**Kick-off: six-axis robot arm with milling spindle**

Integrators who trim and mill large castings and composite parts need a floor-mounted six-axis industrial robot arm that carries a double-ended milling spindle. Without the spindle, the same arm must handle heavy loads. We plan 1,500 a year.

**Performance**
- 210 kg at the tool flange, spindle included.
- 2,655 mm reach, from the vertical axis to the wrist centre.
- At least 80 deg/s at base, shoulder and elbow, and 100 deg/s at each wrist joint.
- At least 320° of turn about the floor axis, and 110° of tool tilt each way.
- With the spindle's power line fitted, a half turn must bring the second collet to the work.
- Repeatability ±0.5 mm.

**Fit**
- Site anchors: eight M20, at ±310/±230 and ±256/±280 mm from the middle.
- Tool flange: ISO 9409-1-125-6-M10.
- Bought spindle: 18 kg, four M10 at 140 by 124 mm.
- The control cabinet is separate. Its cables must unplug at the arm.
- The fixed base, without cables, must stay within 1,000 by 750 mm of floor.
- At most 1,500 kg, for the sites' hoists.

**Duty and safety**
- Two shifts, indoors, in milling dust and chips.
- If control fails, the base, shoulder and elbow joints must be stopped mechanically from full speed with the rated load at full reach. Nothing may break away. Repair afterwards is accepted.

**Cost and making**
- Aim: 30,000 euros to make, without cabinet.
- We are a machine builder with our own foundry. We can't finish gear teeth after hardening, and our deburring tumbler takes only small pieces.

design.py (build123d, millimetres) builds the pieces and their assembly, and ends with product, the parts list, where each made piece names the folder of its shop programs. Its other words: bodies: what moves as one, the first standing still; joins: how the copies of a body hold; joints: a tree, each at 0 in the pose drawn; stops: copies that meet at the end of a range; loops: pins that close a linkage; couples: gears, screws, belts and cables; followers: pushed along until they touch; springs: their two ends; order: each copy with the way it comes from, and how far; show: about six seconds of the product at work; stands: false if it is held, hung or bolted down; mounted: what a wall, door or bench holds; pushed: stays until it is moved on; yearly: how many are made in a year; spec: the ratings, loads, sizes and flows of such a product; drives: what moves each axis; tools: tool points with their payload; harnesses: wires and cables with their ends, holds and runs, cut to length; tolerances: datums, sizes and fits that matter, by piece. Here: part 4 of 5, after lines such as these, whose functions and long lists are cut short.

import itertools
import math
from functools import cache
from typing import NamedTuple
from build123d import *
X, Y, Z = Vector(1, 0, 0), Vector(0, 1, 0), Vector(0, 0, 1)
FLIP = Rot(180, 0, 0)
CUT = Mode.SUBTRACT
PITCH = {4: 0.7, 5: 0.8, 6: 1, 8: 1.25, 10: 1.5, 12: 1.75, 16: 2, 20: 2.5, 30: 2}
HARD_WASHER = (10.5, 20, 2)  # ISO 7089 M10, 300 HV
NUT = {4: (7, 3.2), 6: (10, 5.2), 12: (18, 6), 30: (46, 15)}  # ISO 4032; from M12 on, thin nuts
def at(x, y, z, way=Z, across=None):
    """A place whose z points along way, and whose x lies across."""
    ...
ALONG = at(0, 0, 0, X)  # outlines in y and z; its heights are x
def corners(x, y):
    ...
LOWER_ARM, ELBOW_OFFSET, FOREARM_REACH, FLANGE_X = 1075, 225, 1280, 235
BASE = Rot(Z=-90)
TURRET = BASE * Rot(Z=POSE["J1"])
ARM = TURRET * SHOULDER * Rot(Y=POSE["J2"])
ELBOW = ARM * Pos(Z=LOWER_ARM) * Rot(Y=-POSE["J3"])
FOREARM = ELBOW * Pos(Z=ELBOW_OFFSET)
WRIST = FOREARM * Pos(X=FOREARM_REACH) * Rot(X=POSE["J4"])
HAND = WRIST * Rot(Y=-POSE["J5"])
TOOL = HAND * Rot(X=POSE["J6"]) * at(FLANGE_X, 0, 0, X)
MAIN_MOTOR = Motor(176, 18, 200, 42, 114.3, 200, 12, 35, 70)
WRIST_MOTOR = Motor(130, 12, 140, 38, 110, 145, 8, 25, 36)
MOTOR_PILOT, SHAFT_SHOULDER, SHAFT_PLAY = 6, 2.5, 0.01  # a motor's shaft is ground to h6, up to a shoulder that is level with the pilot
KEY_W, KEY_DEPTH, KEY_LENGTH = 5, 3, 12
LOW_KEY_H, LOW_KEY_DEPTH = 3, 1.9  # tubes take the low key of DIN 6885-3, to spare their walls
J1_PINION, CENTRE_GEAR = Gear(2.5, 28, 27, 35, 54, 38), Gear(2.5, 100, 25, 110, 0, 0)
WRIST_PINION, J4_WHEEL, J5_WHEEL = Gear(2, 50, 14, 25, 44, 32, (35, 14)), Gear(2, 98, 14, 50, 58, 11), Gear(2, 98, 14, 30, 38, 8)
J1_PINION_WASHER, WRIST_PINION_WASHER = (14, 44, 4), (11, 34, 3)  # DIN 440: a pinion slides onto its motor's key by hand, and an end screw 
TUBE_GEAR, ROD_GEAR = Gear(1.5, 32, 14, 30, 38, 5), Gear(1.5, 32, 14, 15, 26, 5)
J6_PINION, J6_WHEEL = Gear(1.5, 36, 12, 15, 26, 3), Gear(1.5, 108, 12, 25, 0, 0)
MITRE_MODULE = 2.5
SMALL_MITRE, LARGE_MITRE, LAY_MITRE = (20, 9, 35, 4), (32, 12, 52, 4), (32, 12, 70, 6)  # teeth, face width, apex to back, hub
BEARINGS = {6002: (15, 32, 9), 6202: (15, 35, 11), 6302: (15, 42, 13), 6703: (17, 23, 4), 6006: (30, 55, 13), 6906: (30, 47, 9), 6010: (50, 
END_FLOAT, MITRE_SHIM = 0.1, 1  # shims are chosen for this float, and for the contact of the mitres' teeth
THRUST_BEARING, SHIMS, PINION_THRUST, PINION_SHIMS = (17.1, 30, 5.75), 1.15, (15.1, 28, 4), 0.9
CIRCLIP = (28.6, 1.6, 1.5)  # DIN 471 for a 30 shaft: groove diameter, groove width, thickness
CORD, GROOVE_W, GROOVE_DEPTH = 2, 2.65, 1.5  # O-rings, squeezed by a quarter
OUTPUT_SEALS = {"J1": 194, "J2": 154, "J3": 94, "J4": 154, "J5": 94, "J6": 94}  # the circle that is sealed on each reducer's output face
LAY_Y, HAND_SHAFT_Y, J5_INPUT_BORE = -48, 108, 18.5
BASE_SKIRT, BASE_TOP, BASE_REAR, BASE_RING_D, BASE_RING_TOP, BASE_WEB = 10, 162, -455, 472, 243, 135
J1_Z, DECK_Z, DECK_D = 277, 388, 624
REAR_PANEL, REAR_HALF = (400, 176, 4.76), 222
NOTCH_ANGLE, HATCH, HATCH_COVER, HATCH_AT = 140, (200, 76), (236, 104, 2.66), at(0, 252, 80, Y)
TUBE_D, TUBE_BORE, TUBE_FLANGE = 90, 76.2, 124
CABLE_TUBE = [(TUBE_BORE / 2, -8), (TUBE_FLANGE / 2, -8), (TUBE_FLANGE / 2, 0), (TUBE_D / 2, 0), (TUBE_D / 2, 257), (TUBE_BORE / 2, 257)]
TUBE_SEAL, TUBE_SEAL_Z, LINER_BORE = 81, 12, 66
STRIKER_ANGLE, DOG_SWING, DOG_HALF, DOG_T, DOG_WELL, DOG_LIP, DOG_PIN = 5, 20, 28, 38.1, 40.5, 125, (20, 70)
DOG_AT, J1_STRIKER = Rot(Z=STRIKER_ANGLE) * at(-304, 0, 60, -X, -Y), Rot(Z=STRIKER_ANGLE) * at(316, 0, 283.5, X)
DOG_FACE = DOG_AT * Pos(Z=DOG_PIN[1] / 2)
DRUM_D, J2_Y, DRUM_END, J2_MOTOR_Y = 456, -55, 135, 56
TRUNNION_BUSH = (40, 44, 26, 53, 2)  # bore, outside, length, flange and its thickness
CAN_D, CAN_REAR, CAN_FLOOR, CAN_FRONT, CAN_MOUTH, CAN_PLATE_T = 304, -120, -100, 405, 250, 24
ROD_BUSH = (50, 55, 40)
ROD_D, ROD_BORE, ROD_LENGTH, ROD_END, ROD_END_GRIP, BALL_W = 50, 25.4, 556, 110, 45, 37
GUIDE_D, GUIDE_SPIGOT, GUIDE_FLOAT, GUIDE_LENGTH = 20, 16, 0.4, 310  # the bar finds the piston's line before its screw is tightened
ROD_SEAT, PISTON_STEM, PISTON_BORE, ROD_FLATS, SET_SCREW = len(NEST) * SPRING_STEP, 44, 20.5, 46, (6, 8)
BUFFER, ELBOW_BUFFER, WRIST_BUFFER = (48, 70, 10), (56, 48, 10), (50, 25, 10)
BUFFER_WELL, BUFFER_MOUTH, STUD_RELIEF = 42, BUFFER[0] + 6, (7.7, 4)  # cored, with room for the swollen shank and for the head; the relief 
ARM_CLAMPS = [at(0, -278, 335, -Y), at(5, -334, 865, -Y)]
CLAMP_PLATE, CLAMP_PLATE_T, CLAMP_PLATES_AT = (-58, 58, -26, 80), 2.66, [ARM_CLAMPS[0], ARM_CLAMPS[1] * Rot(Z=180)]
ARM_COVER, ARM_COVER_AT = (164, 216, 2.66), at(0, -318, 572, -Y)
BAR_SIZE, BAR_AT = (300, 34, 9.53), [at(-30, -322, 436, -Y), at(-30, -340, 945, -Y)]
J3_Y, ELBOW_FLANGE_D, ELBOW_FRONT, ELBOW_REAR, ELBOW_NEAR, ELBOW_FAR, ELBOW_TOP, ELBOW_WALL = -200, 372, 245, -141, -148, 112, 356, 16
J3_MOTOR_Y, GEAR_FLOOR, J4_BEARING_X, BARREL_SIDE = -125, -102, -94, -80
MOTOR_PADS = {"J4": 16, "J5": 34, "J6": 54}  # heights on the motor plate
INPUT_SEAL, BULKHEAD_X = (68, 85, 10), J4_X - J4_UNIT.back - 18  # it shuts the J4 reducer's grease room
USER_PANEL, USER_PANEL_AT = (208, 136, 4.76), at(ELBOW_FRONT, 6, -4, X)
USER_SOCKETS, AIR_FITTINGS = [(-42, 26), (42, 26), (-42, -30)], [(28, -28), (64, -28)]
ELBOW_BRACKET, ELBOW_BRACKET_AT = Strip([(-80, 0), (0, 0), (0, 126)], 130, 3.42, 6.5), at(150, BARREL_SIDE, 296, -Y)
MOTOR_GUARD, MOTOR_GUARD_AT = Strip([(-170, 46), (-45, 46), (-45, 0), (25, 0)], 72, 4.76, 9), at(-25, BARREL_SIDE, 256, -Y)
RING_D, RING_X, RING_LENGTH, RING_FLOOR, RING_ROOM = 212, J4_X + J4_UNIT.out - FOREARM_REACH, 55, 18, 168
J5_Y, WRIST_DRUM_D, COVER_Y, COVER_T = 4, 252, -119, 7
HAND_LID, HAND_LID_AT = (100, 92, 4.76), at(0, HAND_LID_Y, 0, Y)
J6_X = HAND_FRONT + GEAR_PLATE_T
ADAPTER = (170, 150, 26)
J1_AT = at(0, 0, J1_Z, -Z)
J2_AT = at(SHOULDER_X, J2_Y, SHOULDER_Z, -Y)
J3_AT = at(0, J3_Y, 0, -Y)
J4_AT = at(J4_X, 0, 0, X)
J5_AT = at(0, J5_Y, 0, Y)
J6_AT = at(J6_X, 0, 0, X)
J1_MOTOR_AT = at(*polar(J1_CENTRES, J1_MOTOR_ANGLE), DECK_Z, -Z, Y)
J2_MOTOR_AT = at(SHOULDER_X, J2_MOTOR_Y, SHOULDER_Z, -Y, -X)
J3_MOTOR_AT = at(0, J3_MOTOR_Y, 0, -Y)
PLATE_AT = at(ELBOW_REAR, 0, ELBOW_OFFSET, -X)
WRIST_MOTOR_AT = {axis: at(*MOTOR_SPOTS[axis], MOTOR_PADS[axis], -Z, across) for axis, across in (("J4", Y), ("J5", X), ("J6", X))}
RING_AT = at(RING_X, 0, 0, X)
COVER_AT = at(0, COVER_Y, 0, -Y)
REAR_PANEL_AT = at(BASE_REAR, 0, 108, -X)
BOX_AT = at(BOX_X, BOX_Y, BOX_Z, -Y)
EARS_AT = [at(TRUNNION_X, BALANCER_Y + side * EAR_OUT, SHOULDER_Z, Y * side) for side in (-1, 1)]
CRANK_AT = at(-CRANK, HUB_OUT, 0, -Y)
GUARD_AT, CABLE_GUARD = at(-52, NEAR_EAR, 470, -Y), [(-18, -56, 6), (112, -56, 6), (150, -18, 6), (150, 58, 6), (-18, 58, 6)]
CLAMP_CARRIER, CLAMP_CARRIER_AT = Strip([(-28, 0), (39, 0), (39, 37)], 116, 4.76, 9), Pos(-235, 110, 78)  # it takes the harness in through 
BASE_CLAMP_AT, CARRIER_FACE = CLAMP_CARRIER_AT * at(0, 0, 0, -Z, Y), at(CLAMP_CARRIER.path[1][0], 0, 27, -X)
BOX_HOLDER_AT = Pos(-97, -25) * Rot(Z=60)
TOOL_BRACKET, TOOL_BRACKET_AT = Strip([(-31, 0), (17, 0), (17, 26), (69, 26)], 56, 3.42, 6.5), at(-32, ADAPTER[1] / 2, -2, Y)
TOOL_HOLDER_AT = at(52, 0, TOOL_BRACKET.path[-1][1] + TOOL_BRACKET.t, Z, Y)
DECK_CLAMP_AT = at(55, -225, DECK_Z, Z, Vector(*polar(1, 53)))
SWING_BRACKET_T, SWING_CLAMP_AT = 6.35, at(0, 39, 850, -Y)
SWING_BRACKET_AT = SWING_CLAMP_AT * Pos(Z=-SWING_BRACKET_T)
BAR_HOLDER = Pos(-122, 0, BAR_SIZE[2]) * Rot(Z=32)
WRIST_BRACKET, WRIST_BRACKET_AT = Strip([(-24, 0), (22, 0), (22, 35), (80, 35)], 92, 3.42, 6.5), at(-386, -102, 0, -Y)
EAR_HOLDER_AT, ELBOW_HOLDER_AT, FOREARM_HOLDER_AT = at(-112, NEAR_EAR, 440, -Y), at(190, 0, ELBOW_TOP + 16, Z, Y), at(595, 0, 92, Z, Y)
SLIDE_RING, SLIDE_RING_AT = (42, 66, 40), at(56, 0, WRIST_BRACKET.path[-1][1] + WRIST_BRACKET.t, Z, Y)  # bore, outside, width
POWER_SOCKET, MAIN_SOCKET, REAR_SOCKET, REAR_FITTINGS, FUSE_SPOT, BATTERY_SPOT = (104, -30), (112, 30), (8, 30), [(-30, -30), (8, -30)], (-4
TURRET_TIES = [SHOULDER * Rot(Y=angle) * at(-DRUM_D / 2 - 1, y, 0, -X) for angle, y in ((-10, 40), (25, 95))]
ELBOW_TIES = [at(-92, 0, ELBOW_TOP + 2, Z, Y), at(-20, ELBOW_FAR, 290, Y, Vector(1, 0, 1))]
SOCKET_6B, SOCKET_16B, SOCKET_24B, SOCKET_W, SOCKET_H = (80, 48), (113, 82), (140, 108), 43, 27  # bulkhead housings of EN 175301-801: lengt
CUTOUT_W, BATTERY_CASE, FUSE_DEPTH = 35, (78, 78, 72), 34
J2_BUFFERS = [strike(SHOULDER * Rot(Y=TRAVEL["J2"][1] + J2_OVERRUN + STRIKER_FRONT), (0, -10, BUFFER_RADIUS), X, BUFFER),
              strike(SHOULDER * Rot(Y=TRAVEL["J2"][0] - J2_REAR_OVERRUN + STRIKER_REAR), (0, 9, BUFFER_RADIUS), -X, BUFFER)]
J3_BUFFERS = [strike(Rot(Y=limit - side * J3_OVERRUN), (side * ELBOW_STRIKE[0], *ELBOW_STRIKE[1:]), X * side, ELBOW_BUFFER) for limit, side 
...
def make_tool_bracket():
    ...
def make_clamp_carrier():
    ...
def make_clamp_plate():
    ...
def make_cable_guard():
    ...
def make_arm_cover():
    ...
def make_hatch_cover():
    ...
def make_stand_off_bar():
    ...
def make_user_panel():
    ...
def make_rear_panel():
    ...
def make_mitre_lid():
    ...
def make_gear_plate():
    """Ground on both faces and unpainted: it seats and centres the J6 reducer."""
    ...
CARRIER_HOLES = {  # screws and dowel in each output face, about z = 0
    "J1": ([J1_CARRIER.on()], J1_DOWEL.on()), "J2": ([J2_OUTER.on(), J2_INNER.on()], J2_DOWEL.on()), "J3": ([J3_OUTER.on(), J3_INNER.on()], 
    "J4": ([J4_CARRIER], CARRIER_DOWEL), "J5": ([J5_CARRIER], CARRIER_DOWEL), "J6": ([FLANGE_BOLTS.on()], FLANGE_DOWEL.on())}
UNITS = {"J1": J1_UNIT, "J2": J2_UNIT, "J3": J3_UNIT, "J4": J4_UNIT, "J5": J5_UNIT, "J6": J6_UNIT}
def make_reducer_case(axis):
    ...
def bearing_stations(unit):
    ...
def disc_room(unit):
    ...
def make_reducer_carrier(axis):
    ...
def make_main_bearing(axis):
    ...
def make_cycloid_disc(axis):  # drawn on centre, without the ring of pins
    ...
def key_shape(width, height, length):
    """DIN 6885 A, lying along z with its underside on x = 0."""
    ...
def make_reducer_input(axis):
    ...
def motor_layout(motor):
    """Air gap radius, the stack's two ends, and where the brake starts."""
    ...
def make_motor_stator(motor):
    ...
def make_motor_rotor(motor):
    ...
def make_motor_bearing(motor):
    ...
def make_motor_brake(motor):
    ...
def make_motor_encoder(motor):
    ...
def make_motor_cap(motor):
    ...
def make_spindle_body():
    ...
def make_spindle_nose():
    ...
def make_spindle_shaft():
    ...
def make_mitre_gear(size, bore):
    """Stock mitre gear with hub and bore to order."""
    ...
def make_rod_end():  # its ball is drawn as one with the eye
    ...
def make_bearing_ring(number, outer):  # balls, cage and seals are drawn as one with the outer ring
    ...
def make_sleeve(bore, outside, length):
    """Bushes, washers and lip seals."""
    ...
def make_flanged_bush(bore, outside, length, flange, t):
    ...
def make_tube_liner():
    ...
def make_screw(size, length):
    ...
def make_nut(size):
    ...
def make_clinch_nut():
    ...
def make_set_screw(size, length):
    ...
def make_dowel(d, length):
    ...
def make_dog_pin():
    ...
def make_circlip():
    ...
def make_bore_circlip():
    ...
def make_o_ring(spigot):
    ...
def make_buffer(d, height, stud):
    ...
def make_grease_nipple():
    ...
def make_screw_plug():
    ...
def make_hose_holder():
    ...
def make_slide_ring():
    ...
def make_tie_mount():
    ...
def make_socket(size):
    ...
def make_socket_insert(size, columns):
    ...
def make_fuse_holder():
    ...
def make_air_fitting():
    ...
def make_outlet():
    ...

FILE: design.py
def make_battery_holder():
    length, width, depth = BATTERY_CASE
    with BuildPart() as holder:
        pad(centred(100, 100, 5), Location(), 0, 4)
        pad(centred(length, width, 6), Location(), 8 - depth, 8)
        boss(Location(), 34.4, 13 - depth, 2.5, corners(18, 18), CUT)
        boss(Location(), 6, -depth, 0, corners(18, 18), CUT)
        machine([BATTERY_BOLTS.on().clear()])
    return holder.part


def make_cell():
    with BuildPart() as cell:
        turned([(0, 0), (17, 0), (17, 60), (4.5, 60), (4.5, 61.5), (0, 61.5)])
    return cell.part


# ---------------------------------------------------------------- the gear trains as they stand
def meshed(driver, teeth, follower, its_teeth):
    """The follower's place, turned about its z until its teeth lie in the driver's gaps."""
    seen = [(a.inverse() * b).position for a, b in ((driver, follower), (follower, driver))]
    angles = [math.degrees(math.atan2(p.Y, p.X)) for p in seen]
    ways = [Plane(place * Rot(Z=angle)).y_dir for place, angle in zip((driver, follower), angles)]
    phase = 0.5 + math.copysign(1, ways[0].dot(ways[1])) * angles[0] * teeth / 360
    return follower * Rot(Z=(angles[1] - phase * 360 / its_teeth) % (360 / its_teeth))


def fitted(bolts, *frames):
    return [frame * bolts.place * Pos(x, y, bolts.grip) * make_screw(bolts.size, bolts.length) for frame in frames for x, y in bolts.spots]


def pinned(dowels, frame):
    return [frame * dowels.place * Pos(x, y, -dowels.length / 2) * make_dowel(dowels.d, dowels.length) for x, y in dowels.spots]


REAR_PLANE, FRONT_PLANE = RING_X + RING_FLOOR, LAY_REAR
MOTORS = {"J1": TURRET * J1_MOTOR_AT, "J2": TURRET * J2_MOTOR_AT, "J3": ELBOW * J3_MOTOR_AT, **{axis: ELBOW * PLATE_AT * place for axis, place in WRIST_MOTOR_AT.items()}}
CASES = {"J1": TURRET * J1_AT, "J2": TURRET * J2_AT, "J3": ELBOW * J3_AT, "J4": FOREARM * J4_AT, "J5": WRIST * J5_AT, "J6": HAND * J6_AT}
OUTPUTS = {"J1": BASE * J1_CARRIER.place, "J2": ARM * HUB_AT, "J3": ARM * TOP_AT, "J4": WRIST * RING_AT, "J5": HAND * HAND_AT, "J6": TOOL * FLANGE_BOLTS.place}
CARRIERS = {axis: place * Pos(Z=-UNITS[axis].out) for axis, place in OUTPUTS.items()}
MAIN_AXES, WRIST_AXES = ("J1", "J2", "J3"), ("J4", "J5", "J6")

CENTRE_GEAR_AT = TURRET * Pos(Z=CENTRE_GEAR_Z)
J1_PINION_AT = meshed(CENTRE_GEAR_AT, CENTRE_GEAR.teeth, MOTORS["J1"] * Pos(Z=MOTOR_PILOT), J1_PINION.teeth)
LONG_AXIS = FOREARM * ALONG
J4_WHEEL_AT, J5_WHEEL_AT = LONG_AXIS * Pos(Z=J4_BEARING_X) * FLIP, LONG_AXIS * Pos(Z=J5_SHAFT.start + BEARINGS[6906][2])
PINIONS_AT = [meshed(wheel, J4_WHEEL.teeth, MOTORS[axis] * Pos(Z=MOTOR_PILOT), WRIST_PINION.teeth) for axis, wheel in (("J4", J4_WHEEL_AT), ("J5", J5_WHEEL_AT))]
ROTORS = {**MOTORS, "J1": J1_PINION_AT * Pos(Z=-MOTOR_PILOT), "J4": PINIONS_AT[0] * Pos(Z=-MOTOR_PILOT), "J5": PINIONS_AT[1] * Pos(Z=-MOTOR_PILOT),
          "J6": LONG_AXIS * Pos(Z=ELBOW_REAR - MOTOR_PADS["J6"]) * Rot(Z=180)}
J5_TRANSFER_AT, J6_TRANSFER_AT = LONG_AXIS * Pos(Z=FOREARM_REACH + REAR_PLANE), LONG_AXIS * Pos(Z=FOREARM_REACH + FRONT_PLANE) * FLIP
LAY_ROD_AXIS = meshed(J5_TRANSFER_AT, TUBE_GEAR.teeth, WRIST * at(REAR_PLANE, LAY_Y, 0, X), ROD_GEAR.teeth) * Pos(Z=-REAR_PLANE)
LAY_TUBE_AXIS = meshed(J6_TRANSFER_AT, ROD_GEAR.teeth, WRIST * at(FRONT_PLANE, LAY_Y, 0, X), TUBE_GEAR.teeth) * Pos(Z=-FRONT_PLANE)
SMALL_BACK, LARGE_BACK = SMALL_MITRE[2], LARGE_MITRE[2]
J5_MITRE_AT = meshed(LAY_ROD_AXIS * Pos(Z=-SMALL_BACK), SMALL_MITRE[0], WRIST * at(0, LAY_Y + SMALL_BACK, 0, -Y), SMALL_MITRE[0])
CROSS_AXIS = meshed(LAY_TUBE_AXIS * Pos(Z=-LARGE_BACK), LARGE_MITRE[0], WRIST * at(0, LAY_Y - LARGE_BACK, 0, Y), LARGE_MITRE[0]) * Pos(Z=LARGE_BACK - LAY_Y)
HAND_AXIS = meshed(CROSS_AXIS * Pos(Z=HAND_SHAFT_Y - SMALL_BACK), SMALL_MITRE[0], HAND * at(SMALL_BACK, HAND_SHAFT_Y, 0, X), SMALL_MITRE[0]) * Pos(Z=-SMALL_BACK)
J6_WHEEL_AT = meshed(HAND_AXIS * Pos(Z=137), J6_PINION.teeth, HAND * at(141, 0, 0, X), J6_WHEEL.teeth)
INPUTS = {"J1": CASES["J1"], "J2": MOTORS["J2"] * Pos(Z=J2_MOTOR_Y - J2_Y), "J3": MOTORS["J3"] * Pos(Z=J3_MOTOR_Y - J3_Y), "J4": CASES["J4"],
          "J5": J5_MITRE_AT * FLIP * Pos(Z=J5_Y - LAY_Y - SMALL_BACK), "J6": J6_WHEEL_AT * Pos(Z=J6_X - 141)}
SHAFTS = [(LONG_AXIS, J4_SHAFT), (LONG_AXIS, J5_SHAFT), (LONG_AXIS, J6_SHAFT), (LAY_TUBE_AXIS, LAY_TUBE), (LAY_ROD_AXIS, LAY_ROD), (CROSS_AXIS, CROSS_SHAFT), (HAND_AXIS, HAND_SHAFT)]
BEARINGS_AT = {
    6010: [LONG_AXIS * Pos(Z=J4_BEARING_X)], 6906: [LONG_AXIS * Pos(Z=J5_SHAFT.start)], 6703: [LONG_AXIS * Pos(Z=x) for x in STEADIES], 6202: [HAND_AXIS * Pos(Z=126)],
    6006: [J5_TRANSFER_AT * Pos(Z=-13), LAY_TUBE_AXIS * Pos(Z=FRONT_PLANE), LAY_TUBE_AXIS * Pos(Z=WEB_X - 13)], 6302: [LAY_ROD_AXIS * Pos(Z=-SMALL_BACK - MITRE_SHIM - 13)],
    6002: [J6_TRANSFER_AT * FLIP, LAY_ROD_AXIS * Pos(Z=LAY_ROD.start), CROSS_AXIS * Pos(Z=CROSS_SHAFT.start), CROSS_AXIS * Pos(Z=HAND_SHAFT_Y - SMALL_BACK - MITRE_SHIM - 9),
           HAND_AXIS * Pos(Z=SMALL_BACK + MITRE_SHIM), J6_TRANSFER_AT * FLIP * Pos(Z=BEARING_SPAN)]}
*THRUST_AT, PINION_THRUST_AT = [place * Pos(Z=gear.hub + gear.width) for place, gear in ((J6_TRANSFER_AT, ROD_GEAR), (LAY_ROD_AXIS * Pos(Z=REAR_PLANE), ROD_GEAR), (HAND_AXIS * Pos(Z=137), J6_PINION))]
SMALL_MITRES_AT = [LAY_ROD_AXIS * Pos(Z=-SMALL_BACK), CROSS_AXIS * Pos(Z=HAND_SHAFT_Y - SMALL_BACK), HAND_AXIS * Pos(Z=SMALL_BACK) * FLIP]
CROSS_MITRE_AT = CROSS_AXIS * Pos(Z=LAY_Y - LARGE_BACK)
MITRE_SHIMS_AT = [place * FLIP for place in (*SMALL_MITRES_AT, CROSS_MITRE_AT, CROSS_AXIS * Pos(Z=CROSS_SHAFT.steps[0][1]))]  # the last sets the cross shaft's float
CLAMPS = [TURRET * DECK_CLAMP_AT, *[ARM * place * Pos(Z=CLAMP_PLATE_T) for place in ARM_CLAMPS], ELBOW * ELBOW_BRACKET_AT * ELBOW_SADDLE]
J1_CLAMPS = [BASE * BASE_CLAMP_AT, TURRET * SWING_CLAMP_AT]
HOLDERS = [TURRET * EAR_HOLDER_AT, *[ARM * place * BAR_HOLDER for place in BAR_AT], ELBOW * ELBOW_HOLDER_AT, FOREARM * FOREARM_HOLDER_AT,
           BASE * BOX_AT * BOX_HOLDER_AT * Pos(Z=BOX.t), TOOL * TOOL_BRACKET_AT * TOOL_HOLDER_AT]
REAR_FACE, USER_FACE = BASE * REAR_PANEL_AT * Pos(Z=REAR_PANEL[2]), ELBOW * USER_PANEL_AT * Pos(Z=USER_PANEL[2])
SOCKETS = [*[REAR_FACE * Pos(*spot) for spot, size in REAR_WINDOWS], *[USER_FACE * Pos(*spot) for spot in USER_SOCKETS]]
FITTINGS = [*[REAR_FACE * Pos(*spot) for spot in REAR_FITTINGS], *[USER_FACE * Pos(*spot) for spot in AIR_FITTINGS]]
FUSE = REAR_FACE * Pos(*FUSE_SPOT)

SPINDLE = TOOL * Pos(Z=ADAPTER[2])
TIES = [*[TURRET * place for place in TURRET_TIES], *[ELBOW * place for place in ELBOW_TIES]]
NUTS = [frame * bolts.place * Pos(x, y, -sheet.t) * FLIP
        for frame, bolts, sheet in ((HOLDERS[6], HOLDER_BOLTS, TOOL_BRACKET), (CLAMPS[3], SADDLE_BOLTS, ELBOW_BRACKET), (WRIST * WRIST_BRACKET_AT, SLIDE_RING_BOLTS, WRIST_BRACKET)) for x, y in bolts.spots]
SEATED = Pos(Z=GROOVE_DEPTH / 2)
GREASED = {"J1": ("turret", TURRET), "J2": ("turret", TURRET), "J3": ("elbow", ELBOW), "gear case": ("elbow", ELBOW), "J4": ("elbow", FOREARM),
           "gear ring": ("wrist", WRIST * RING_AT), "J5": ("wrist", WRIST), "hand": ("hand", HAND), "J6": ("hand", HAND)}
FED = GREASED | {"J2": ("lower arm", ARM)}
NIPPLES, PLUGS = ([frame * ports[room] for room, (body, frame) in links.items()] for ports, links in ((INLETS, FED), (OUTLETS, GREASED)))
PLUGS += [WRIST * COVER_AT * Pos(x, y, COVER_T) for x, y in COVER_PLUGS]

if __name__ == "__main__":
    main, small = ({make: make(motor) for make in (make_motor_stator, make_motor_rotor, make_motor_bearing, make_motor_brake, make_motor_encoder, make_motor_cap)} for motor in (MAIN_MOTOR, WRIST_MOTOR))
    races = {(number, outer): make_bearing_ring(number, outer) for number in BEARINGS for outer in (True, False)}
    tube_gear, rod_gear, wrist_pinion, trunnion_pin, harness_clamp, bar = make_tube_gear(), make_rod_gear(), make_wrist_pinion(), make_trunnion_pin(), make_harness_clamp(), make_stand_off_bar()
    small_mitre, key, low_key, holder, fitting = make_mitre_gear(SMALL_MITRE, 15), key_shape(KEY_W, KEY_W, KEY_LENGTH), key_shape(KEY_W, LOW_KEY_H, KEY_LENGTH), make_hose_holder(), make_air_fitting()
    trunnion_bush, liner, plug, nipple, cell = make_flanged_bush(*TRUNNION_BUSH), make_tube_liner(), make_screw_plug(), make_grease_nipple(), make_cell()
    buffer, elbow_buffer, wrist_buffer = make_j2_buffer(), make_buffer(*ELBOW_BUFFER), make_buffer(*WRIST_BUFFER)
    outlet, tie_mount, clamp_plate, clinch_nut, base_clamp = make_outlet(), make_tie_mount(), make_clamp_plate(), make_clinch_nut(), make_base_clamp()

    def main_bearings(axis):
        bearing = make_main_bearing(axis)
        return [CARRIERS[axis] * Pos(Z=z) * bearing for z in bearing_stations(UNITS[axis])]

    def discs(axis):
        disc, (low, high) = make_cycloid_disc(axis), disc_room(UNITS[axis])
        return [CARRIERS[axis] * Pos(Z=low) * disc, CARRIERS[axis] * Pos(Z=(low + high) / 2 + 0.2) * Rot(Z=180) * disc]

    assembly = Compound(children=[
        BASE * make_base(),  # Base-1
        TURRET * make_turret(),  # Turret-1
        ARM * make_lower_arm(),  # Lower arm-1
        ELBOW * make_elbow_housing(),  # Elbow housing-1
        ELBOW * PLATE_AT * make_motor_plate(),  # Motor plate-1
        FOREARM * make_forearm(),  # Forearm-1
        WRIST * RING_AT * make_gear_ring(),  # Gear ring-1
        WRIST * make_wrist_body(),  # Wrist body-1
        WRIST * COVER_AT * make_wrist_cover(),  # Wrist cover-1
        HAND * make_tilting_housing(),  # Tilting housing-1
        HAND * HAND_LID_AT * make_mitre_lid(),  # Mitre lid-1
        HAND * HAND_FACE * make_gear_plate(),  # Gear plate-1
        TOOL * make_tool_flange(),  # Tool flange-1
        TOOL * make_spindle_adapter(),  # Spindle adapter-1
        BASE * Pos(Z=BASE_WEB) * make_cable_tube(),  # Cable tube-1
        BASE * Pos(Z=BASE_WEB + TUBE_SEAL_Z) * make_o_ring(TUBE_SEAL),  # Tube O-ring-1
        *[BASE * at(0, 0, BASE_WEB + CABLE_TUBE[n][1], way) * liner for n, way in ((0, -Z), (-1, Z))],  # Tube liner
        BASE * DOG_AT * Rot(Z=DOG_SWING) * Pos(Z=-DOG_T / 2) * make_stop_dog(),  # Stop dog-1
        BASE * DOG_FACE * make_dog_pin(),  # Dog pin-1

        CAN * make_balancer_can(),  # Balancer can-1
        CAN * Pos(Z=CAN_FRONT) * make_balancer_plate(),  # Balancer plate-1
        CAN * Pos(Z=CAN_REAR) * make_guide_bar(),  # Guide bar-1
        CAN * Pos(Z=PISTON_Z) * make_piston(),  # Piston-1
        CAN * Pos(Z=PISTON_Z + ROD_SEAT) * make_balancer_rod(),  # Balancer rod-1
        CAN * Pos(Z=PISTON_Z + ROD_SEAT) * ROD_LOCK.place * Pos(Z=-2) * make_set_screw(*SET_SCREW),  # Set screw-1
        CAN * Pos(Z=SPRING_SEATS[0][0]) * make_outer_spring(),  # Outer spring-1
        CAN * Pos(Z=SPRING_SEATS[1][0]) * make_middle_spring(),  # Middle spring-1
        CAN * Pos(Z=SPRING_SEATS[2][0]) * make_inner_spring(),  # Inner spring-1
        CAN * Pos(Z=PULL.length) * make_rod_end(),  # Rod end-1
        CAN * Pos(Z=PISTON_Z + ROD_SEAT + ROD_LENGTH) * make_nut(30),  # Lock nut-1
        CAN * Pos(Z=CAN_FRONT + PLATE_STEPS[-1]) * make_sleeve(*ROD_BUSH),  # Rod bush-1
        CAN * Pos(Z=PISTON_Z - 17) * make_sleeve(GUIDE_D, 23, 12),  # Piston bush-1
        *[CAN * place * trunnion_bush for place in CAN_BOSSES],  # Trunnion bush
        *[TURRET * ear * trunnion_pin for ear in EARS_AT],  # Trunnion pin
        ARM * CRANK_AT * make_crank_pin(),  # Crank pin-1
        ARM * CRANK_AT * Pos(Z=-CRANK_PIN_LENGTH - CIRCLIP[2]) * make_circlip(),  # Circlip-1
        *[place * make_sleeve(8.4, 24, GUIDE_BOLT.grip) for place in (CAN * Pos(Z=CAN_REAR) * FLIP, BASE * KEEPER_BOLT.place)],  # End washer

        J1_PINION_AT * make_j1_pinion(),  # J1 pinion-1
        CENTRE_GEAR_AT * make_centre_gear(),  # Centre gear-1
        *[place * wrist_pinion for place in PINIONS_AT],  # Wrist pinion
        ROTORS["J1"] * Pos(Z=J1_PINION_TOP) * make_sleeve(*J1_PINION_WASHER),  # J1 pinion washer-1
        *[ROTORS[axis] * Pos(Z=WRIST_PINION_TOP) * make_sleeve(*WRIST_PINION_WASHER) for axis in ("J4", "J5")],  # Wrist pinion washer
        J4_WHEEL_AT * make_j4_gear(),  # J4 gear-1
        J5_WHEEL_AT * make_j5_gear(),  # J5 gear-1
        *[place * tube_gear for place in (J5_TRANSFER_AT, LAY_TUBE_AXIS * Pos(Z=FRONT_PLANE) * FLIP)],  # Tube gear
        *[place * rod_gear for place in (J6_TRANSFER_AT, LAY_ROD_AXIS * Pos(Z=REAR_PLANE))],  # Rod gear
        HAND_AXIS * Pos(Z=137) * make_j6_pinion(),  # J6 pinion-1
        J6_WHEEL_AT * make_j6_gear(),  # J6 gear-1
        *[place * small_mitre for place in SMALL_MITRES_AT],  # Small mitre gear
        LAY_TUBE_AXIS * Pos(Z=-LAY_MITRE[2]) * make_mitre_gear(LAY_MITRE, 30),  # Lay mitre gear-1
        CROSS_MITRE_AT * make_mitre_gear(LARGE_MITRE, 15),  # Cross mitre gear-1
        LONG_AXIS * Pos(Z=J4_SHAFT.start) * make_j4_shaft(),  # J4 shaft-1
        LONG_AXIS * Pos(Z=J5_SHAFT.start) * make_j5_shaft(),  # J5 shaft-1
        LONG_AXIS * Pos(Z=J6_SHAFT.start) * make_j6_shaft(),  # J6 shaft-1
        LAY_TUBE_AXIS * Pos(Z=LAY_TUBE.start) * make_lay_tube(),  # Lay tube-1
        LAY_ROD_AXIS * Pos(Z=LAY_ROD.start) * make_lay_shaft(),  # Lay shaft-1
        CROSS_AXIS * Pos(Z=CROSS_SHAFT.start) * make_cross_shaft(),  # Cross shaft-1
        HAND_AXIS * Pos(Z=HAND_SHAFT.start) * make_pinion_shaft(),  # Pinion shaft-1
        *[axis * Pos(size.key_floor(z), 0, z) * key for axis, size in SHAFTS for z in size.keys if not size.bore],  # Key
        *[axis * Pos(size.key_floor(z), 0, z) * low_key for axis, size in SHAFTS for z in size.keys if size.bore],  # Low key
        *[place * make_sleeve(*THRUST_BEARING[:2], SHIMS) for place in THRUST_AT],  # Shim pack
        *[place * Pos(Z=SHIMS) * make_sleeve(*THRUST_BEARING) for place in THRUST_AT],  # Thrust bearing
        PINION_THRUST_AT * make_sleeve(*PINION_THRUST[:2], PINION_SHIMS),  # Pinion shim pack-1
        PINION_THRUST_AT * Pos(Z=PINION_SHIMS) * make_sleeve(*PINION_THRUST),  # Pinion thrust bearing-1
        *[place * make_sleeve(15.1, 21, MITRE_SHIM) for place in MITRE_SHIMS_AT],  # Mitre shim pack
        LAY_TUBE_AXIS * Pos(Z=WEB_X) * make_sleeve(30.1, 42, MITRE_SHIM),  # Lay shim pack-1
        J6_TRANSFER_AT * FLIP * Pos(Z=BEARINGS[6002][2]) * make_sleeve(BEARING_SPACER[0] + 0.1, *BEARING_SPACER[1:]),  # Bearing spacer-1
        J4_WHEEL_AT * make_bore_circlip(),  # Bore circlip-1
        *[place * races[6010, True] for place in BEARINGS_AT[6010]],  # Bearing 6010 outer ring
        *[place * races[6010, False] for place in BEARINGS_AT[6010]],  # Bearing 6010 inner ring
        *[place * races[6906, True] for place in BEARINGS_AT[6906]],  # Bearing 6906 outer ring
        *[place * races[6906, False] for place in BEARINGS_AT[6906]],  # Bearing 6906 inner ring
        *[place * races[6302, True] for place in BEARINGS_AT[6302]],  # Bearing 6302 outer ring
        *[place * races[6302, False] for place in BEARINGS_AT[6302]],  # Bearing 6302 inner ring
        *[place * races[6202, True] for place in BEARINGS_AT[6202]],  # Bearing 6202 outer ring
        *[place * races[6202, False] for place in BEARINGS_AT[6202]],  # Bearing 6202 inner ring
        *[place * races[6006, True] for place in BEARINGS_AT[6006]],  # Bearing 6006 outer ring
        *[place * races[6006, False] for place in BEARINGS_AT[6006]],  # Bearing 6006 inner ring
        *[place * races[6002, True] for place in BEARINGS_AT[6002]],  # Bearing 6002 outer ring
        *[place * races[6002, False] for place in BEARINGS_AT[6002]],  # Bearing 6002 inner ring
        *[place * races[6703, True] for place in BEARINGS_AT[6703]],  # Bearing 6703 outer ring
        *[place * races[6703, False] for place in BEARINGS_AT[6703]],  # Bearing 6703 inner ring
        LONG_AXIS * Pos(Z=BULKHEAD_X) * FLIP * make_sleeve(*INPUT_SEAL),  # J4 input seal-1
        TURRET * Pos(Z=DECK_Z - 12) * make_sleeve(TUBE_D, 110, 12),  # Tube seal-1

        CASES["J1"] * make_reducer_case("J1"),  # J1 reducer case-1
        CARRIERS["J1"] * make_reducer_carrier("J1"),  # J1 reducer carrier-1
        INPUTS["J1"] * make_reducer_input("J1"),  # J1 reducer input-1
        *main_bearings("J1"),  # J1 main bearing
        *discs("J1"),  # J1 cycloid disc
        CASES["J1"] * SEATED * make_o_ring(UNITS["J1"].spigot_d),  # J1 O-ring-1
        OUTPUTS["J1"] * FLIP * SEATED * make_o_ring(OUTPUT_SEALS["J1"]),  # J1 output O-ring-1
        CASES["J2"] * make_reducer_case("J2"),  # J2 reducer case-1
        CARRIERS["J2"] * make_reducer_carrier("J2"),  # J2 reducer carrier-1
        INPUTS["J2"] * make_reducer_input("J2"),  # J2 reducer input-1
        *main_bearings("J2"),  # J2 main bearing
        *discs("J2"),  # J2 cycloid disc
        CASES["J2"] * SEATED * make_o_ring(UNITS["J2"].spigot_d),  # J2 O-ring-1
        OUTPUTS["J2"] * FLIP * SEATED * make_o_ring(OUTPUT_SEALS["J2"]),  # J2 output O-ring-1
        CASES["J3"] * make_reducer_case("J3"),  # J3 reducer case-1
        CARRIERS["J3"] * make_reducer_carrier("J3"),  # J3 reducer carrier-1
        INPUTS["J3"] * make_reducer_input("J3"),  # J3 reducer input-1
        *main_bearings("J3"),  # J3 main bearing
        *discs("J3"),  # J3 cycloid disc
        CASES["J3"] * SEATED * make_o_ring(UNITS["J3"].spigot_d),  # J3 O-ring-1
        OUTPUTS["J3"] * FLIP * SEATED * make_o_ring(OUTPUT_SEALS["J3"]),  # J3 output O-ring-1
        CASES["J4"] * make_reducer_case("J4"),  # J4 reducer case-1
        CARRIERS["J4"] * make_reducer_carrier("J4"),  # J4 reducer carrier-1
        INPUTS["J4"] * make_reducer_input("J4"),  # J4 reducer input-1
        *main_bearings("J4"),  # J4 main bearing
        *discs("J4"),  # J4 cycloid disc
        CASES["J4"] * SEATED * make_o_ring(UNITS["J4"].spigot_d),  # J4 O-ring-1
        OUTPUTS["J4"] * FLIP * SEATED * make_o_ring(OUTPUT_SEALS["J4"]),  # J4 output O-ring-1
        CASES["J5"] * make_reducer_case("J5"),  # J5 reducer case-1
        CARRIERS["J5"] * make_reducer_carrier("J5"),  # J5 reducer carrier-1
        INPUTS["J5"] * make_reducer_input("J5"),  # J5 reducer input-1
        *main_bearings("J5"),  # J5 main bearing
        *discs("J5"),  # J5 cycloid disc
        CASES["J5"] * SEATED * make_o_ring(UNITS["J5"].spigot_d),  # J5 O-ring-1
        OUTPUTS["J5"] * FLIP * SEATED * make_o_ring(OUTPUT_SEALS["J5"]),  # J5 output O-ring-1
        CASES["J6"] * make_reducer_case("J6"),  # J6 reducer case-1
        CARRIERS["J6"] * make_reducer_carrier("J6"),  # J6 reducer carrier-1
        INPUTS["J6"] * make_reducer_input("J6"),  # J6 reducer input-1
        *main_bearings("J6"),  # J6 main bearing
        *discs("J6"),  # J6 cycloid disc
        CASES["J6"] * SEATED * make_o_ring(UNITS["J6"].spigot_d),  # J6 O-ring-1
        OUTPUTS["J6"] * FLIP * SEATED * make_o_ring(OUTPUT_SEALS["J6"]),  # J6 output O-ring-1
        *[MOTORS[axis] * main[make_motor_stator] for axis in MAIN_AXES],  # Main motor stator
        *[ROTORS[axis] * main[make_motor_rotor] for axis in MAIN_AXES],  # Main motor rotor
        *[MOTORS[axis] * main[make_motor_brake] for axis in MAIN_AXES],  # Main motor brake
        *[MOTORS[axis] * main[make_motor_encoder] for axis in MAIN_AXES],  # Main motor encoder
        *[MOTORS[axis] * main[make_motor_cap] for axis in MAIN_AXES],  # Main motor cap
        *[MOTORS[axis] * Pos(Z=-18) * main[make_motor_bearing] for axis in MAIN_AXES],  # Main motor front bearing
        *[MOTORS[axis] * Pos(Z=motor_layout(MAIN_MOTOR)[2] - 16) * main[make_motor_bearing] for axis in MAIN_AXES],  # Main motor rear bearing
        *[MOTORS[axis] * FLIP * SEATED * make_o_ring(MAIN_MOTOR.pilot) for axis in MAIN_AXES],  # Main motor O-ring
        *[MOTORS[axis] * small[make_motor_stator] for axis in WRIST_AXES],  # Wrist motor stator
        *[ROTORS[axis] * small[make_motor_rotor] for axis in WRIST_AXES],  # Wrist motor rotor
        *[MOTORS[axis] * small[make_motor_brake] for axis in WRIST_AXES],  # Wrist motor brake
        *[MOTORS[axis] * small[make_motor_encoder] for axis in WRIST_AXES],  # Wrist motor encoder
        *[MOTORS[axis] * small[make_motor_cap] for axis in WRIST_AXES],  # Wrist motor cap
        *[MOTORS[axis] * Pos(Z=-18) * small[make_motor_bearing] for axis in WRIST_AXES],  # Wrist motor front bearing
        *[MOTORS[axis] * Pos(Z=motor_layout(WRIST_MOTOR)[2] - 16) * small[make_motor_bearing] for axis in WRIST_AXES],  # Wrist motor rear bearing
        *[MOTORS[axis] * FLIP * SEATED * make_o_ring(WRIST_MOTOR.pilot) for axis in WRIST_AXES],  # Wrist motor O-ring

        BASE * BOX_AT * make_connector_box(),  # Connector box-1
        *[BASE * BOX_LID_BOLTS.place * Pos(x, y, -BOX.t) * FLIP * clinch_nut for x, y in BOX_LID_BOLTS.spots],  # Clinch nut
        BASE * BOX_AT * Rot(Z=90) * make_box_lid(),  # Box lid-1
        *[BASE * BOX_AT * place * outlet for place in BOX_OUTLETS],  # Spindle outlet
        BASE * REAR_PANEL_AT * make_rear_panel(),  # Rear panel-1
        REAR_FACE * Pos(*BATTERY_SPOT) * make_battery_holder(),  # Battery holder-1
        *[REAR_FACE * Pos(*BATTERY_SPOT) * Pos(x, y, 13 - BATTERY_CASE[2]) * cell for x, y in corners(18, 18)],  # Backup cell
        BASE * HATCH_AT * make_hatch_cover(),  # Hatch cover-1
        *[place * base_clamp for place in J1_CLAMPS],  # Base clamp
        BASE * CLAMP_CARRIER_AT * make_clamp_carrier(),  # Clamp carrier-1
        TURRET * SWING_BRACKET_AT * make_swing_bracket(),  # Swing bracket-1
        *[ARM * place * clamp_plate for place in CLAMP_PLATES_AT],  # Clamp plate
        *[place * harness_clamp for place in CLAMPS],  # Harness clamp
        TURRET * GUARD_AT * make_cable_guard(),  # Cable guard-1
        ARM * ARM_COVER_AT * make_arm_cover(),  # Arm cover-1
        *[ARM * place * bar for place in BAR_AT],  # Stand-off bar
        ELBOW * ELBOW_BRACKET_AT * make_elbow_bracket(),  # Elbow bracket-1
        ELBOW * MOTOR_GUARD_AT * make_motor_guard(),  # Motor guard-1
        ELBOW * USER_PANEL_AT * make_user_panel(),  # User panel-1
        WRIST * WRIST_BRACKET_AT * make_wrist_bracket(),  # Wrist bracket-1
        TOOL * TOOL_BRACKET_AT * make_tool_bracket(),  # Tool bracket-1
        *[place * holder for place in HOLDERS],  # Hose holder
        WRIST * WRIST_BRACKET_AT * SLIDE_RING_AT * make_slide_ring(),  # Slide ring-1
        *[place * tie_mount for place in TIES],  # Tie mount
        SOCKETS[0] * make_socket(SOCKET_24B),  # Power socket-1
        SOCKETS[0] * make_socket_insert(SOCKET_24B, 16),  # Power socket insert-1
        SOCKETS[1] * make_socket(SOCKET_16B),  # Main socket-1
        SOCKETS[1] * make_socket_insert(SOCKET_16B, 10),  # Main socket insert-1
        *[place * make_socket(SOCKET_6B) for place in SOCKETS[2:]],  # Socket
        *[place * make_socket_insert(SOCKET_6B, 6) for place in SOCKETS[2:]],  # Socket insert

        FUSE * make_fuse_holder(),  # Fuse holder-1
        *[place * fitting for place in FITTINGS],  # Air fitting
        *[TURRET * place * buffer for place in J2_BUFFERS],  # J2 buffer
        *[ELBOW * place * elbow_buffer for place in J3_BUFFERS],  # J3 buffer
        *[WRIST * place * wrist_buffer for place in J5_BUFFERS],  # J5 buffer
        *[place * plug for place in PLUGS],  # Grease plug
        *[place * nipple for place in NIPPLES],  # Grease nipple
        SPINDLE * make_spindle_body(),  # Spindle body-1
        SPINDLE * make_spindle_nose(),  # Spindle nose-1
        SPINDLE * make_spindle_shaft(),  # Spindle shaft-1

        *fitted(J1_CASE, TURRET),  # J1 case screw
        *fitted(J1_CARRIER, BASE),  # J1 carrier screw
        *fitted(CENTRE_GEAR_BOLTS, CENTRE_GEAR_AT),  # Centre gear screw
        *fitted(TUBE_BOLTS, BASE),  # Tube screw
        *fitted(J2_CASE, TURRET),  # J2 case screw
        *fitted(J2_OUTER, ARM),  # J2 outer screw
        *fitted(J2_INNER, ARM),  # J2 inner screw
        *fitted(J3_CASE, ELBOW),  # J3 case screw
        *fitted(J3_OUTER, ARM),  # J3 outer screw
        *fitted(J3_INNER, ARM),  # J3 inner screw
        *fitted(MAIN_MOTOR_BOLTS, *map(MOTORS.get, MAIN_AXES)),  # Main motor screw
        *fitted(WRIST_MOTOR_BOLTS, *map(MOTORS.get, WRIST_AXES)),  # Wrist motor screw
        *fitted(PINION_BOLTS[MAIN_MOTOR], ROTORS["J1"]),  # J1 pinion screw
        *fitted(PINION_BOLTS[WRIST_MOTOR], ROTORS["J4"], ROTORS["J5"]),  # Wrist pinion screw
        *fitted(PIN_BOLTS, *[TURRET * ear for ear in EARS_AT], ARM * CRANK_AT),  # Pin screw
        *fitted(CAN_BOLTS, CAN),  # Can screw
        *fitted(GUIDE_BOLT, CAN * Pos(Z=CAN_REAR)),  # Guide screw
        *fitted(PLATE_BOLTS, ELBOW),  # Motor plate screw
        *fitted(ROOT_BOLTS, FOREARM),  # Forearm screw
        *fitted(J4_CASE, CASES["J4"]),  # J4 case screw
        *[OUTPUTS["J4"] * Pos(x, y, RING_FLOOR) * make_sleeve(*HARD_WASHER) for x, y in J4_CARRIER.spots],  # Carrier washer
        *fitted(J4_CARRIER, OUTPUTS["J4"]),  # J4 carrier screw
        *fitted(NECK_BOLTS, WRIST),  # Neck screw
        *fitted(J5_CASE, CASES["J5"]),  # J5 case screw
        *fitted(J5_CARRIER, OUTPUTS["J5"]),  # J5 carrier screw
        *fitted(COVER_BOLTS, WRIST),  # Wrist cover screw
        *fitted(HAND_LID_BOLTS, HAND),  # Mitre lid screw
        *fitted(J6_CASE, HAND),  # J6 case screw
        *fitted(GEAR_PLATE_BOLTS, HAND),  # Gear plate screw
        *fitted(FLANGE_BOLTS, TOOL),  # Flange screw
        *fitted(ADAPTER_BOLTS, TOOL),  # Adapter screw
        *fitted(SPINDLE_BOLTS, TOOL),  # Spindle screw
        *fitted(SADDLE_BOLTS, *CLAMPS, *J1_CLAMPS),  # Clamp screw
        *fitted(CLAMP_PLATE_BOLTS, *[ARM * place for place in CLAMP_PLATES_AT]),  # Clamp plate screw
        *fitted(CARRIER_BOLTS, BASE),  # Clamp carrier screw
        *fitted(SWING_BRACKET_BOLTS, TURRET),  # Swing bracket screw
        *fitted(TOOL_BRACKET_BOLTS, TOOL),  # Tool bracket screw
        *fitted(HOLDER_BOLTS, *HOLDERS),  # Holder screw
        *fitted(SLIDE_RING_BOLTS, WRIST * WRIST_BRACKET_AT),  # Slide ring screw
        *fitted(TIE_BOLT, *TIES),  # Tie mount screw
        *fitted(ARM_COVER_BOLTS, ARM),  # Arm cover screw
        *fitted(BAR_BOLTS, *[ARM * place for place in BAR_AT]),  # Bar screw
        *fitted(GUARD_BOLTS, TURRET),  # Cable guard screw
        *fitted(USER_PANEL_BOLTS, ELBOW),  # User panel screw
        *fitted(ELBOW_BRACKET_BOLTS, ELBOW),  # Elbow bracket screw
        *fitted(MOTOR_GUARD_BOLTS, ELBOW),  # Motor guard screw
        *fitted(WRIST_BRACKET_BOLTS, WRIST),  # Wrist bracket screw
        *fitted(REAR_PANEL_BOLTS, BASE),  # Rear panel screw
        *fitted(HATCH_BOLTS, BASE),  # Hatch screw
        *fitted(BOX_BOLTS, BASE),  # Box screw
        *fitted(BOX_LID_BOLTS, BASE),  # Box lid screw
        *fitted(OUTLET_BOLTS, *[BASE * BOX_AT * place for place in BOX_OUTLETS]),  # Outlet screw
        *fitted(SOCKET_BOLTS[SOCKET_24B], SOCKETS[0]),  # Power socket screw
        *fitted(SOCKET_BOLTS[SOCKET_16B], SOCKETS[1]),  # Main socket screw
        *fitted(SOCKET_BOLTS[SOCKET_6B], *SOCKETS[2:]),  # Socket screw
        *fitted(KEEPER_BOLT, BASE),  # Keeper screw
        *[place * make_sleeve(*LOCK_WASHER) for place in EARTH_FACES],  # Lock washer
        *fitted(EARTH_BOLT, BASE),  # Earth screw
        *fitted(BOX_EARTH_BOLT, BASE),  # Box earth screw
        *fitted(BATTERY_BOLTS, BASE * REAR_PANEL_AT),  # Battery holder screw
        *[place * make_nut(6) for place in NUTS],  # Nut
        *[BASE * BOX_AT * place * Pos(x, y, -BOX.t) * FLIP * make_nut(4) for place in BOX_OUTLETS for x, y in OUTLET_BOLTS.spots],  # Outlet nut
        *[place * Pos(Z=-REAR_PANEL[2]) * FLIP * make_nut(12) for place in (*FITTINGS, FUSE)],  # Panel nut
        *pinned(J1_DOWEL, BASE),  # J1 dowel
        *pinned(J2_DOWEL, ARM),  # J2 dowel
        *pinned(J3_DOWEL, ARM),  # J3 dowel
        *pinned(CARRIER_DOWEL, OUTPUTS["J4"]),  # J4 dowel
        *pinned(CARRIER_DOWEL, OUTPUTS["J5"]),  # J5 dowel
        *pinned(FLANGE_DOWEL, TOOL),  # J6 dowel
        *pinned(ROOT_DOWEL, FOREARM),  # Forearm dowel
        *pinned(PLATE_DOWELS, ELBOW),  # Motor plate dowel
        *pinned(NECK_DOWEL, WRIST),  # Neck dowel
        *pinned(J6_CASE_DOWELS, HAND),  # J6 case dowel
        *pinned(COVER_DOWELS, WRIST),  # Cover dowel
        *pinned(TOOL_DOWEL, TOOL),  # Tool dowel
    ])


# ---------------------------------------------------------------- the product
def point(frame, x=0, y=0, z=0):
    return [round(v, 4) for v in (frame * Pos(x, y, z)).position]


def way(frame, along=Z):
    return [round(v, 8) for v in (frame * Pos(along)).position - frame.position]


def thread(frame, d, depth, male=False, pitch=None):
    return {"male": male, "d": d, "pitch": pitch or PITCH[d], "from": point(frame), "to": point(frame, z=-depth)}


def threads(cuts, frame=Location()):
    return [thread(frame * cut.place * Pos(x, y), cut.d, cut.depth) for cut in cuts for x, y in cut.spots]


# Screws go in with thread lock, which also seals the holes that reach a grease room; the flat joints of those rooms
# (motor plate, wrist neck, wrist cover, mitre lid, gear plate) get flange sealant. Neither these nor the grease are pieces
SCREWS = {  # grade 12.9
    "J1 case screw": J1_CASE, "J1 carrier screw": J1_CARRIER, "Centre gear screw": CENTRE_GEAR_BOLTS, "Tube screw": TUBE_BOLTS, "J2 case screw": J2_CASE,
    "J2 outer screw": J2_OUTER, "J2 inner screw": J2_INNER, "J3 case screw": J3_CASE, "J3 outer screw": J3_OUTER, "J3 inner screw": J3_INNER,
    "Main motor screw": MAIN_MOTOR_BOLTS, "Wrist motor screw": WRIST_MOTOR_BOLTS, "Pin screw": PIN_BOLTS, "Can screw": CAN_BOLTS, "Guide screw": GUIDE_BOLT,
    "Motor plate screw": PLATE_BOLTS, "Forearm screw": ROOT_BOLTS, "J4 case screw": J4_CASE, "J4 carrier screw": J4_CARRIER,
    "Neck screw": NECK_BOLTS, "J5 case screw": J5_CASE, "J5 carrier screw": J5_CARRIER, "Wrist cover screw": COVER_BOLTS, "Mitre lid screw": HAND_LID_BOLTS,
    "J6 case screw": J6_CASE, "Gear plate screw": GEAR_PLATE_BOLTS, "Flange screw": FLANGE_BOLTS, "Adapter screw": ADAPTER_BOLTS, "Spindle screw": SPINDLE_BOLTS,
    "Clamp screw": SADDLE_BOLTS, "Holder screw": HOLDER_BOLTS, "Arm cover screw": ARM_COVER_BOLTS, "Bar screw": BAR_BOLTS, "Cable guard screw": GUARD_BOLTS,
    "User panel screw": USER_PANEL_BOLTS, "Elbow bracket screw": ELBOW_BRACKET_BOLTS, "Motor guard screw": MOTOR_GUARD_BOLTS, "Wrist bracket screw": WRIST_BRACKET_BOLTS,
    "Rear panel screw": REAR_PANEL_BOLTS, "Box screw": BOX_BOLTS, "Box lid screw": BOX_LID_BOLTS, "Outlet screw": OUTLET_BOLTS, "Socket screw": SOCKET_BOLTS[SOCKET_6B],
    "Main socket screw": SOCKET_BOLTS[SOCKET_16B], "Keeper screw": KEEPER_BOLT, "Earth screw": EARTH_BOLT, "Battery holder screw": BATTERY_BOLTS, "Tie mount screw": TIE_BOLT, "Slide ring screw": SLIDE_RING_BOLTS,
    "Power socket screw": SOCKET_BOLTS[SOCKET_24B], "Box earth screw": BOX_EARTH_BOLT, "Clamp plate screw": CLAMP_PLATE_BOLTS, "Clamp carrier screw": CARRIER_BOLTS, "Tool bracket screw": TOOL_BRACKET_BOLTS,
    "Swing bracket screw": SWING_BRACKET_BOLTS, "Hatch screw": HATCH_BOLTS, "J1 pinion screw": PINION_BOLTS[MAIN_MOTOR], "Wrist pinion screw": PINION_BOLTS[WRIST_MOTOR],
}
DOWELS = {
    "J1 dowel": J1_DOWEL, "J2 dowel": J2_DOWEL, "J3 dowel": J3_DOWEL, "J4 dowel": CARRIER_DOWEL, "J5 dowel": CARRIER_DOWEL, "J6 dowel": FLANGE_DOWEL,
    "Forearm dowel": ROOT_DOWEL, "Motor plate dowel": PLATE_DOWELS, "Neck dowel": NECK_DOWEL, "Cover dowel": COVER_DOWELS, "Tool dowel": TOOL_DOWEL, "J6 case dowel": J6_CASE_DOWELS,
}
YELLOW, GREY, BLACK, STEEL = "#f5d820 paint", "#5a5c60 paint", "#26272a paint", "ground steel"
IRON, CAST_ALLOY, GEAR_STEEL, SHEET, PLATE = "ductile iron", "aluminium A356", "case-hardening steel 16MnCr5", "steel DC01", "structural steel S355"
MADE = [
    (IRON, GREY, ["Base"]), (IRON, YELLOW, ["Turret", "Lower arm", "Balancer can", "Balancer plate", "Tilting housing"]),
    (CAST_ALLOY, YELLOW, ["Elbow housing", "Motor plate", "Forearm", "Wrist body", "Wrist cover"]),
    ("aluminium 6061-T6", YELLOW, ["Gear ring"]), ("aluminium 6061-T6", "aluminium", ["Spindle adapter"]), ("aluminium 5052-H32", YELLOW, ["Mitre lid"]),
    ("steel C45", "blackened steel", ["Tool flange", "Piston", "Cable tube"]), ("alloy steel 42CrMo4", "blackened steel", ["Trunnion pin", "Crank pin"]),
    ("alloy steel 42CrMo4", STEEL, ["J4 shaft", "J5 shaft", "J6 shaft", "Lay tube", "Lay shaft", "Cross shaft", "Pinion shaft", "Guide bar"]), ("steel C45", "chrome", ["Balancer rod"]),
    (GEAR_STEEL, STEEL, ["J1 pinion", "Centre gear", "Wrist pinion", "J4 gear", "J5 gear", "Tube gear", "Rod gear", "J6 pinion", "J6 gear"]),
    ("spring steel 54SiCr6", "spring steel", ["Outer spring", "Middle spring", "Inner spring"]), ("mild steel S235", BLACK, ["Stand-off bar"]),
    (SHEET, YELLOW, ["Harness clamp", "Arm cover", "Clamp plate"]), (SHEET, GREY, ["Connector box", "Box lid", "Base clamp", "Hatch cover"]), (PLATE, "blackened steel", ["Gear plate"]),
    (PLATE, YELLOW, ["Cable guard", "Elbow bracket", "Motor guard", "User panel", "Swing bracket"]), (PLATE, GREY, ["Rear panel", "Stop dog", "Clamp carrier"]), (PLATE, BLACK, ["Wrist bracket", "Tool bracket"]),
    ("aluminium 6061-T6", BLACK, ["J2 buffer"])]
pieces = {name: {"folder": name.lower().replace(" ", "_").replace("-", "_"), "material": material, "finish": finish} for material, finish, names in MADE for name in names}
pieces["Piston"]["threads"] = [thread(Pos(Z=ROD_SEAT + PISTON_STEM), 30, 32, True)]
pieces["J2 buffer"]["threads"] = [thread(Pos(Z=-STUD_RELIEF[1]), BUFFER[2], 1.5 * BUFFER[2] - STUD_RELIEF[1], True)]
for name, cuts in (("Balancer rod", ROD_CUTS), ("User panel", USER_PANEL_CUTS), ("Rear panel", REAR_PANEL_CUTS)):
    pieces[name]["threads"] = threads(cut for cut in cuts if cut.kind == "tapped")


def buy(name, unit, material, finish, grams, **more):
    pieces[name] = {"bought": unit, "material": material, "finish": finish, "grams": grams, **more}


# The wrist with its rated load tilts J4 by 2.5 kN m at rest, and by 5 kN m at the peak torque of J5.
REDUCERS = {  # rated N m, tilting N m; grams of case, carrier, input, a main bearing, a disc
    "J1": (4900, 25000, 35000, 36000, 4800, 2600, 9000), "J2": (7000, 15000, 31000, 43000, 1100, 2700, 4500), "J3": (5000, 11000, 14000, 26000, 1000, 1800, 3300),
    "J4": (1370, 5700, 6500, 8000, 1150, 650, 1850), "J5": (1370, 2900, 5400, 5300, 1000, 350, 1500), "J6": (780, 2150, 4900, 4300, 400, 320, 1150)}
for axis, (torque, tilt, *grams) in REDUCERS.items():
    unit = f"{'hollow ' * (axis in ('J1', 'J4', 'J5'))}cycloidal reducer for {axis}, {UNITS[axis].ratio} to 1, {torque} N m, sealed, with {'taper roller ' * (axis == 'J4')}main bearings for a tilting moment of {tilt / 1000} kN m"
    buy(f"{axis} reducer case", unit, "alloy steel", "#303136 paint", grams[0])
    buy(f"{axis} reducer carrier", unit, "alloy steel", "blackened steel", grams[1], threads=threads([bolts.tapped() for bolts in CARRIER_HOLES[axis][0]], Pos(Z=UNITS[axis].out)))
    buy(f"{axis} reducer input", unit, "alloy steel", STEEL, grams[2])
    buy(f"{axis} main bearing", unit, "bearing steel", STEEL, grams[3])
    buy(f"{axis} cycloid disc", unit, "bearing steel", STEEL, grams[4])
pieces["J1 reducer input"]["threads"] = threads([CENTRE_GEAR_BOLTS.tapped()], Pos(Z=J1_Z - CENTRE_GEAR_Z) * FLIP)
for axis, place in CASE_INLETS.items():
    pieces[f"{axis} reducer case"]["threads"] = [thread(place, 6, 10)]
# Motors and spindle are named with their lasting torque at low speed, and their top speed.
for size, unit, grams in (("Main", "AC servo motor 400 V 5.5 kW, 30 N m at 19 A, 4000 rpm, with 24 V spring-applied brake 35 N m, and absolute encoder that reads its thermistor", (17000, 6000, 2400, 300, 150, 250, 250)),
                          ("Wrist", "AC servo motor 400 V 2.5 kW, 11 N m at 7 A, 4000 rpm, with 24 V spring-applied brake 15 N m, and absolute encoder that reads its thermistor", (6500, 2400, 1200, 200, 90, 120, 120))):
    for (part, material, finish), mass in zip((("stator", "steel", "black paint"), ("rotor", "steel", STEEL), ("brake", "steel", "zinc steel"), ("encoder", "FR4", "green plastic"),
                                               ("cap", "PBT-GF30", "#d8201c plastic"), ("front bearing", "bearing steel", STEEL), ("rear bearing", "bearing steel", STEEL)), grams):
        buy(f"{size} motor {part}", unit, material, finish, mass)
for size, unit in (("Main", MAIN_MOTOR), ("Wrist", WRIST_MOTOR)):
    pieces[f"{size} motor rotor"]["threads"] = threads([PINION_BOLTS[unit].tapped()])
pieces |= {name: {"bought": f"ISO4032 M{size}", "finish": "blackened steel"} for name, size in (("Nut", 6), ("Outlet nut", 4))}
pieces["Set screw"] = {"bought": "ISO4026 M{}x{}".format(*SET_SCREW), "finish": "blackened steel"}
pieces["Carrier washer"] = {"bought": f"ISO7089 M{J4_CARRIER.size}", "finish": "blackened steel"}
pieces["Clinch nut"] = {"bought": "CLINCH M6"}
for part, finish, mass in (("body", "#3e3f44 paint", 13500), ("nose", "aluminium", 400), ("shaft", "bright steel", 4100)):
    buy(f"Spindle {part}", "double-ended spindle motor 400 V 5.5 kW, 4.4 N m, 18000 rpm, ER32 and ER25 collets", "steel" if part == "shaft" else "aluminium", finish, mass)
for name, (teeth, *_), bore, mass in (("Small mitre gear", SMALL_MITRE, 15, 130), ("Lay mitre gear", LAY_MITRE, 30, 680), ("Cross mitre gear", LARGE_MITRE, 15, 500)):
    buy(name, f"ground mitre gear, module {MITRE_MODULE}, {teeth} teeth, bore {bore} N6 with keyway", "hardened steel", STEEL, mass)
for name, size, mass in (("Rod bush", "50 x 55 x 40", 125), ("Piston bush", "20 x 23 x 12", 10)):
    buy(name, f"wrapped bush {size}, bronze and PTFE", "bronze", "bronze", mass)
buy("Trunnion bush", "flanged composite bush {} x {} x {}, flange {}".format(*TRUNNION_BUSH), "bronze", "bronze", 62)
buy("Rod end", "maintenance-free rod eye, bore 30, shank M30 x 2", "steel", "zinc steel", 1050, threads=[thread(Pos(Z=66 - ROD_END), 30, 66, True)])
buy("Lock nut", "thin nut M30 x 2, ISO 8675", "steel", "zinc steel", 110, threads=[thread(FLIP, 30, NUT[30][1])])
buy("Thrust bearing", "needle thrust bearing AXK 1730 between washers LS 1730 and AS 1730", "bearing steel", STEEL, 19)
buy("Pinion thrust bearing", "needle thrust bearing AXK 1528 between two washers AS 1528", "bearing steel", STEEL, 11)
for name, size, mass in (("Shim pack", "17 x 30", 4), ("Pinion shim pack", "15 x 28", 3), ("Mitre shim pack", "15 x 21", 1.3), ("Lay shim pack", "30 x 42", 5)):
    buy(name, f"shim washers {size}, in steps of 0.1", "steel", "bright steel", mass)
for name, size, mass in (("J1 pinion washer", J1_PINION_WASHER, 43), ("Wrist pinion washer", WRIST_PINION_WASHER, 19)):
    buy(name, "plain washer DIN 440 R, {} x {} x {}".format(*size), "steel", "blackened steel", mass)
buy("Bearing spacer", "distance sleeve {} x {} x {}, ends ground".format(*BEARING_SPACER), "steel", "bright steel", 21)
buy("End washer", "plain washer 8.4 x 24 x 2", "steel", "blackened steel", 6)
buy("Lock washer", "serrated lock washer DIN 6798 A, {} x {} x {}".format(*LOCK_WASHER), "spring steel", "zinc steel", 0.3)
buy("Dog pin", "parallel pin with pulling thread, ISO 8735 {} x {}".format(*DOG_PIN), "hardened steel", STEEL, 165)
buy("Key", "round-ended key 5 x 5 x 12, DIN 6885", "steel C45", "bright steel", 2)
buy("Low key", "round-ended key 5 x 3 x 12, DIN 6885-3", "steel C45", "bright steel", 1.3)
buy("Tube seal", "NBR lip seal 90 x 110 x 12, DIN 3760", "rubber NBR", "black rubber", 70)
buy("J4 input seal", "NBR lip seal {} x {} x {}, DIN 3760".format(*INPUT_SEAL), "rubber NBR", "black rubber", 38)
buy("Tube liner", "push-in cable bushing with a rounded lip, for a 3 inch hole", "PA6", "black plastic", 30)
buy("Tie mount", "screw-on saddle for cable ties, 22 x 15", "PA6", "black plastic", 3)
buy("Hose holder", "conduit holder for nominal size 21", "PA6", "black plastic", 55)
buy("Slide ring", f"sliding guide ring for conduit, bore {SLIDE_RING[0]}", "PA6", "black plastic", 30)
for name, unit, masses in (("Power socket", "24B, 64 crimp contacts, 500 V 16 A, with an earth terminal and screen clamps", (210, 110)),
                           ("Main socket", "16B, 40 crimp contacts, 500 V 16 A", (170, 40)), ("Socket", "6B, 24 crimp contacts, 250 V 10 A", (120, 20))):
    buy(name, f"heavy-duty rectangular panel socket, size {unit}", "zinc", BLACK, masses[0])
    buy(f"{name} insert", pieces[name]["bought"], "PC", "light grey plastic", masses[1])
buy("Spindle outlet", "M23 flange socket with sealed back shell and gland, IP67, 5 pins and earth, 630 V 28 A", "zinc", "nickel", 110)
buy("Air fitting", "bulkhead push-in fitting for 8 mm hose", "brass", "nickel", 30, threads=[thread(Location(), 12, 14, True)])
buy("Fuse holder", "panel fuse holder with a 5 x 20 fuse, 0.5 A", "PA6", "black plastic", 7, threads=[thread(Location(), 12, 14, True)])
buy("Panel nut", "thin nut M12, ISO 4035", "brass", "nickel", 8, threads=[thread(FLIP, 12, NUT[12][1])])
buy("Battery holder", "panel battery holder with four D cells, 6 V", "ABS", "black plastic", 130)
buy("Backup cell", pieces["Battery holder"]["bought"], "steel", "zinc steel", 140)
for name, (d, height, stud), finish, mass in (("J3 buffer", ELBOW_BUFFER, "#d9b92e plastic", 190), ("J5 buffer", WRIST_BUFFER, "#d9b92e plastic", 95)):
    buy(name, f"stop buffer {d} x {height} of polyurethane rubber, 95 Shore A, with stud M{stud}", "polyurethane rubber", finish, mass, threads=[thread(Location(), stud, 1.5 * stud, True)])
buy("Grease plug", "flanged screw plug M12 with moulded-on seal", "steel", "blackened steel", 11, threads=[thread(Location(), 12, 7, True)])
buy("Grease nipple", "straight conical grease nipple, M6", "steel", "zinc steel", 3.1, threads=[thread(Location(), 6, 4.5, True)])
buy("Circlip", "shaft circlip DIN 471 30 x 1.5, groove 28.6 x 1.6", "spring steel", "blackened spring steel", 3.2, flexible=True)
buy("Bore circlip", "bore circlip DIN 472 80 x 2.5, groove 83.5 x 2.65", "spring steel", "blackened spring steel", 24.4, flexible=True)
SEALED = {"Main motor": MAIN_MOTOR.pilot, "Wrist motor": WRIST_MOTOR.pilot, "Tube": TUBE_SEAL,
          **{axis: unit.spigot_d for axis, unit in UNITS.items()}, **{f"{axis} output": d for axis, d in OUTPUT_SEALS.items()}}
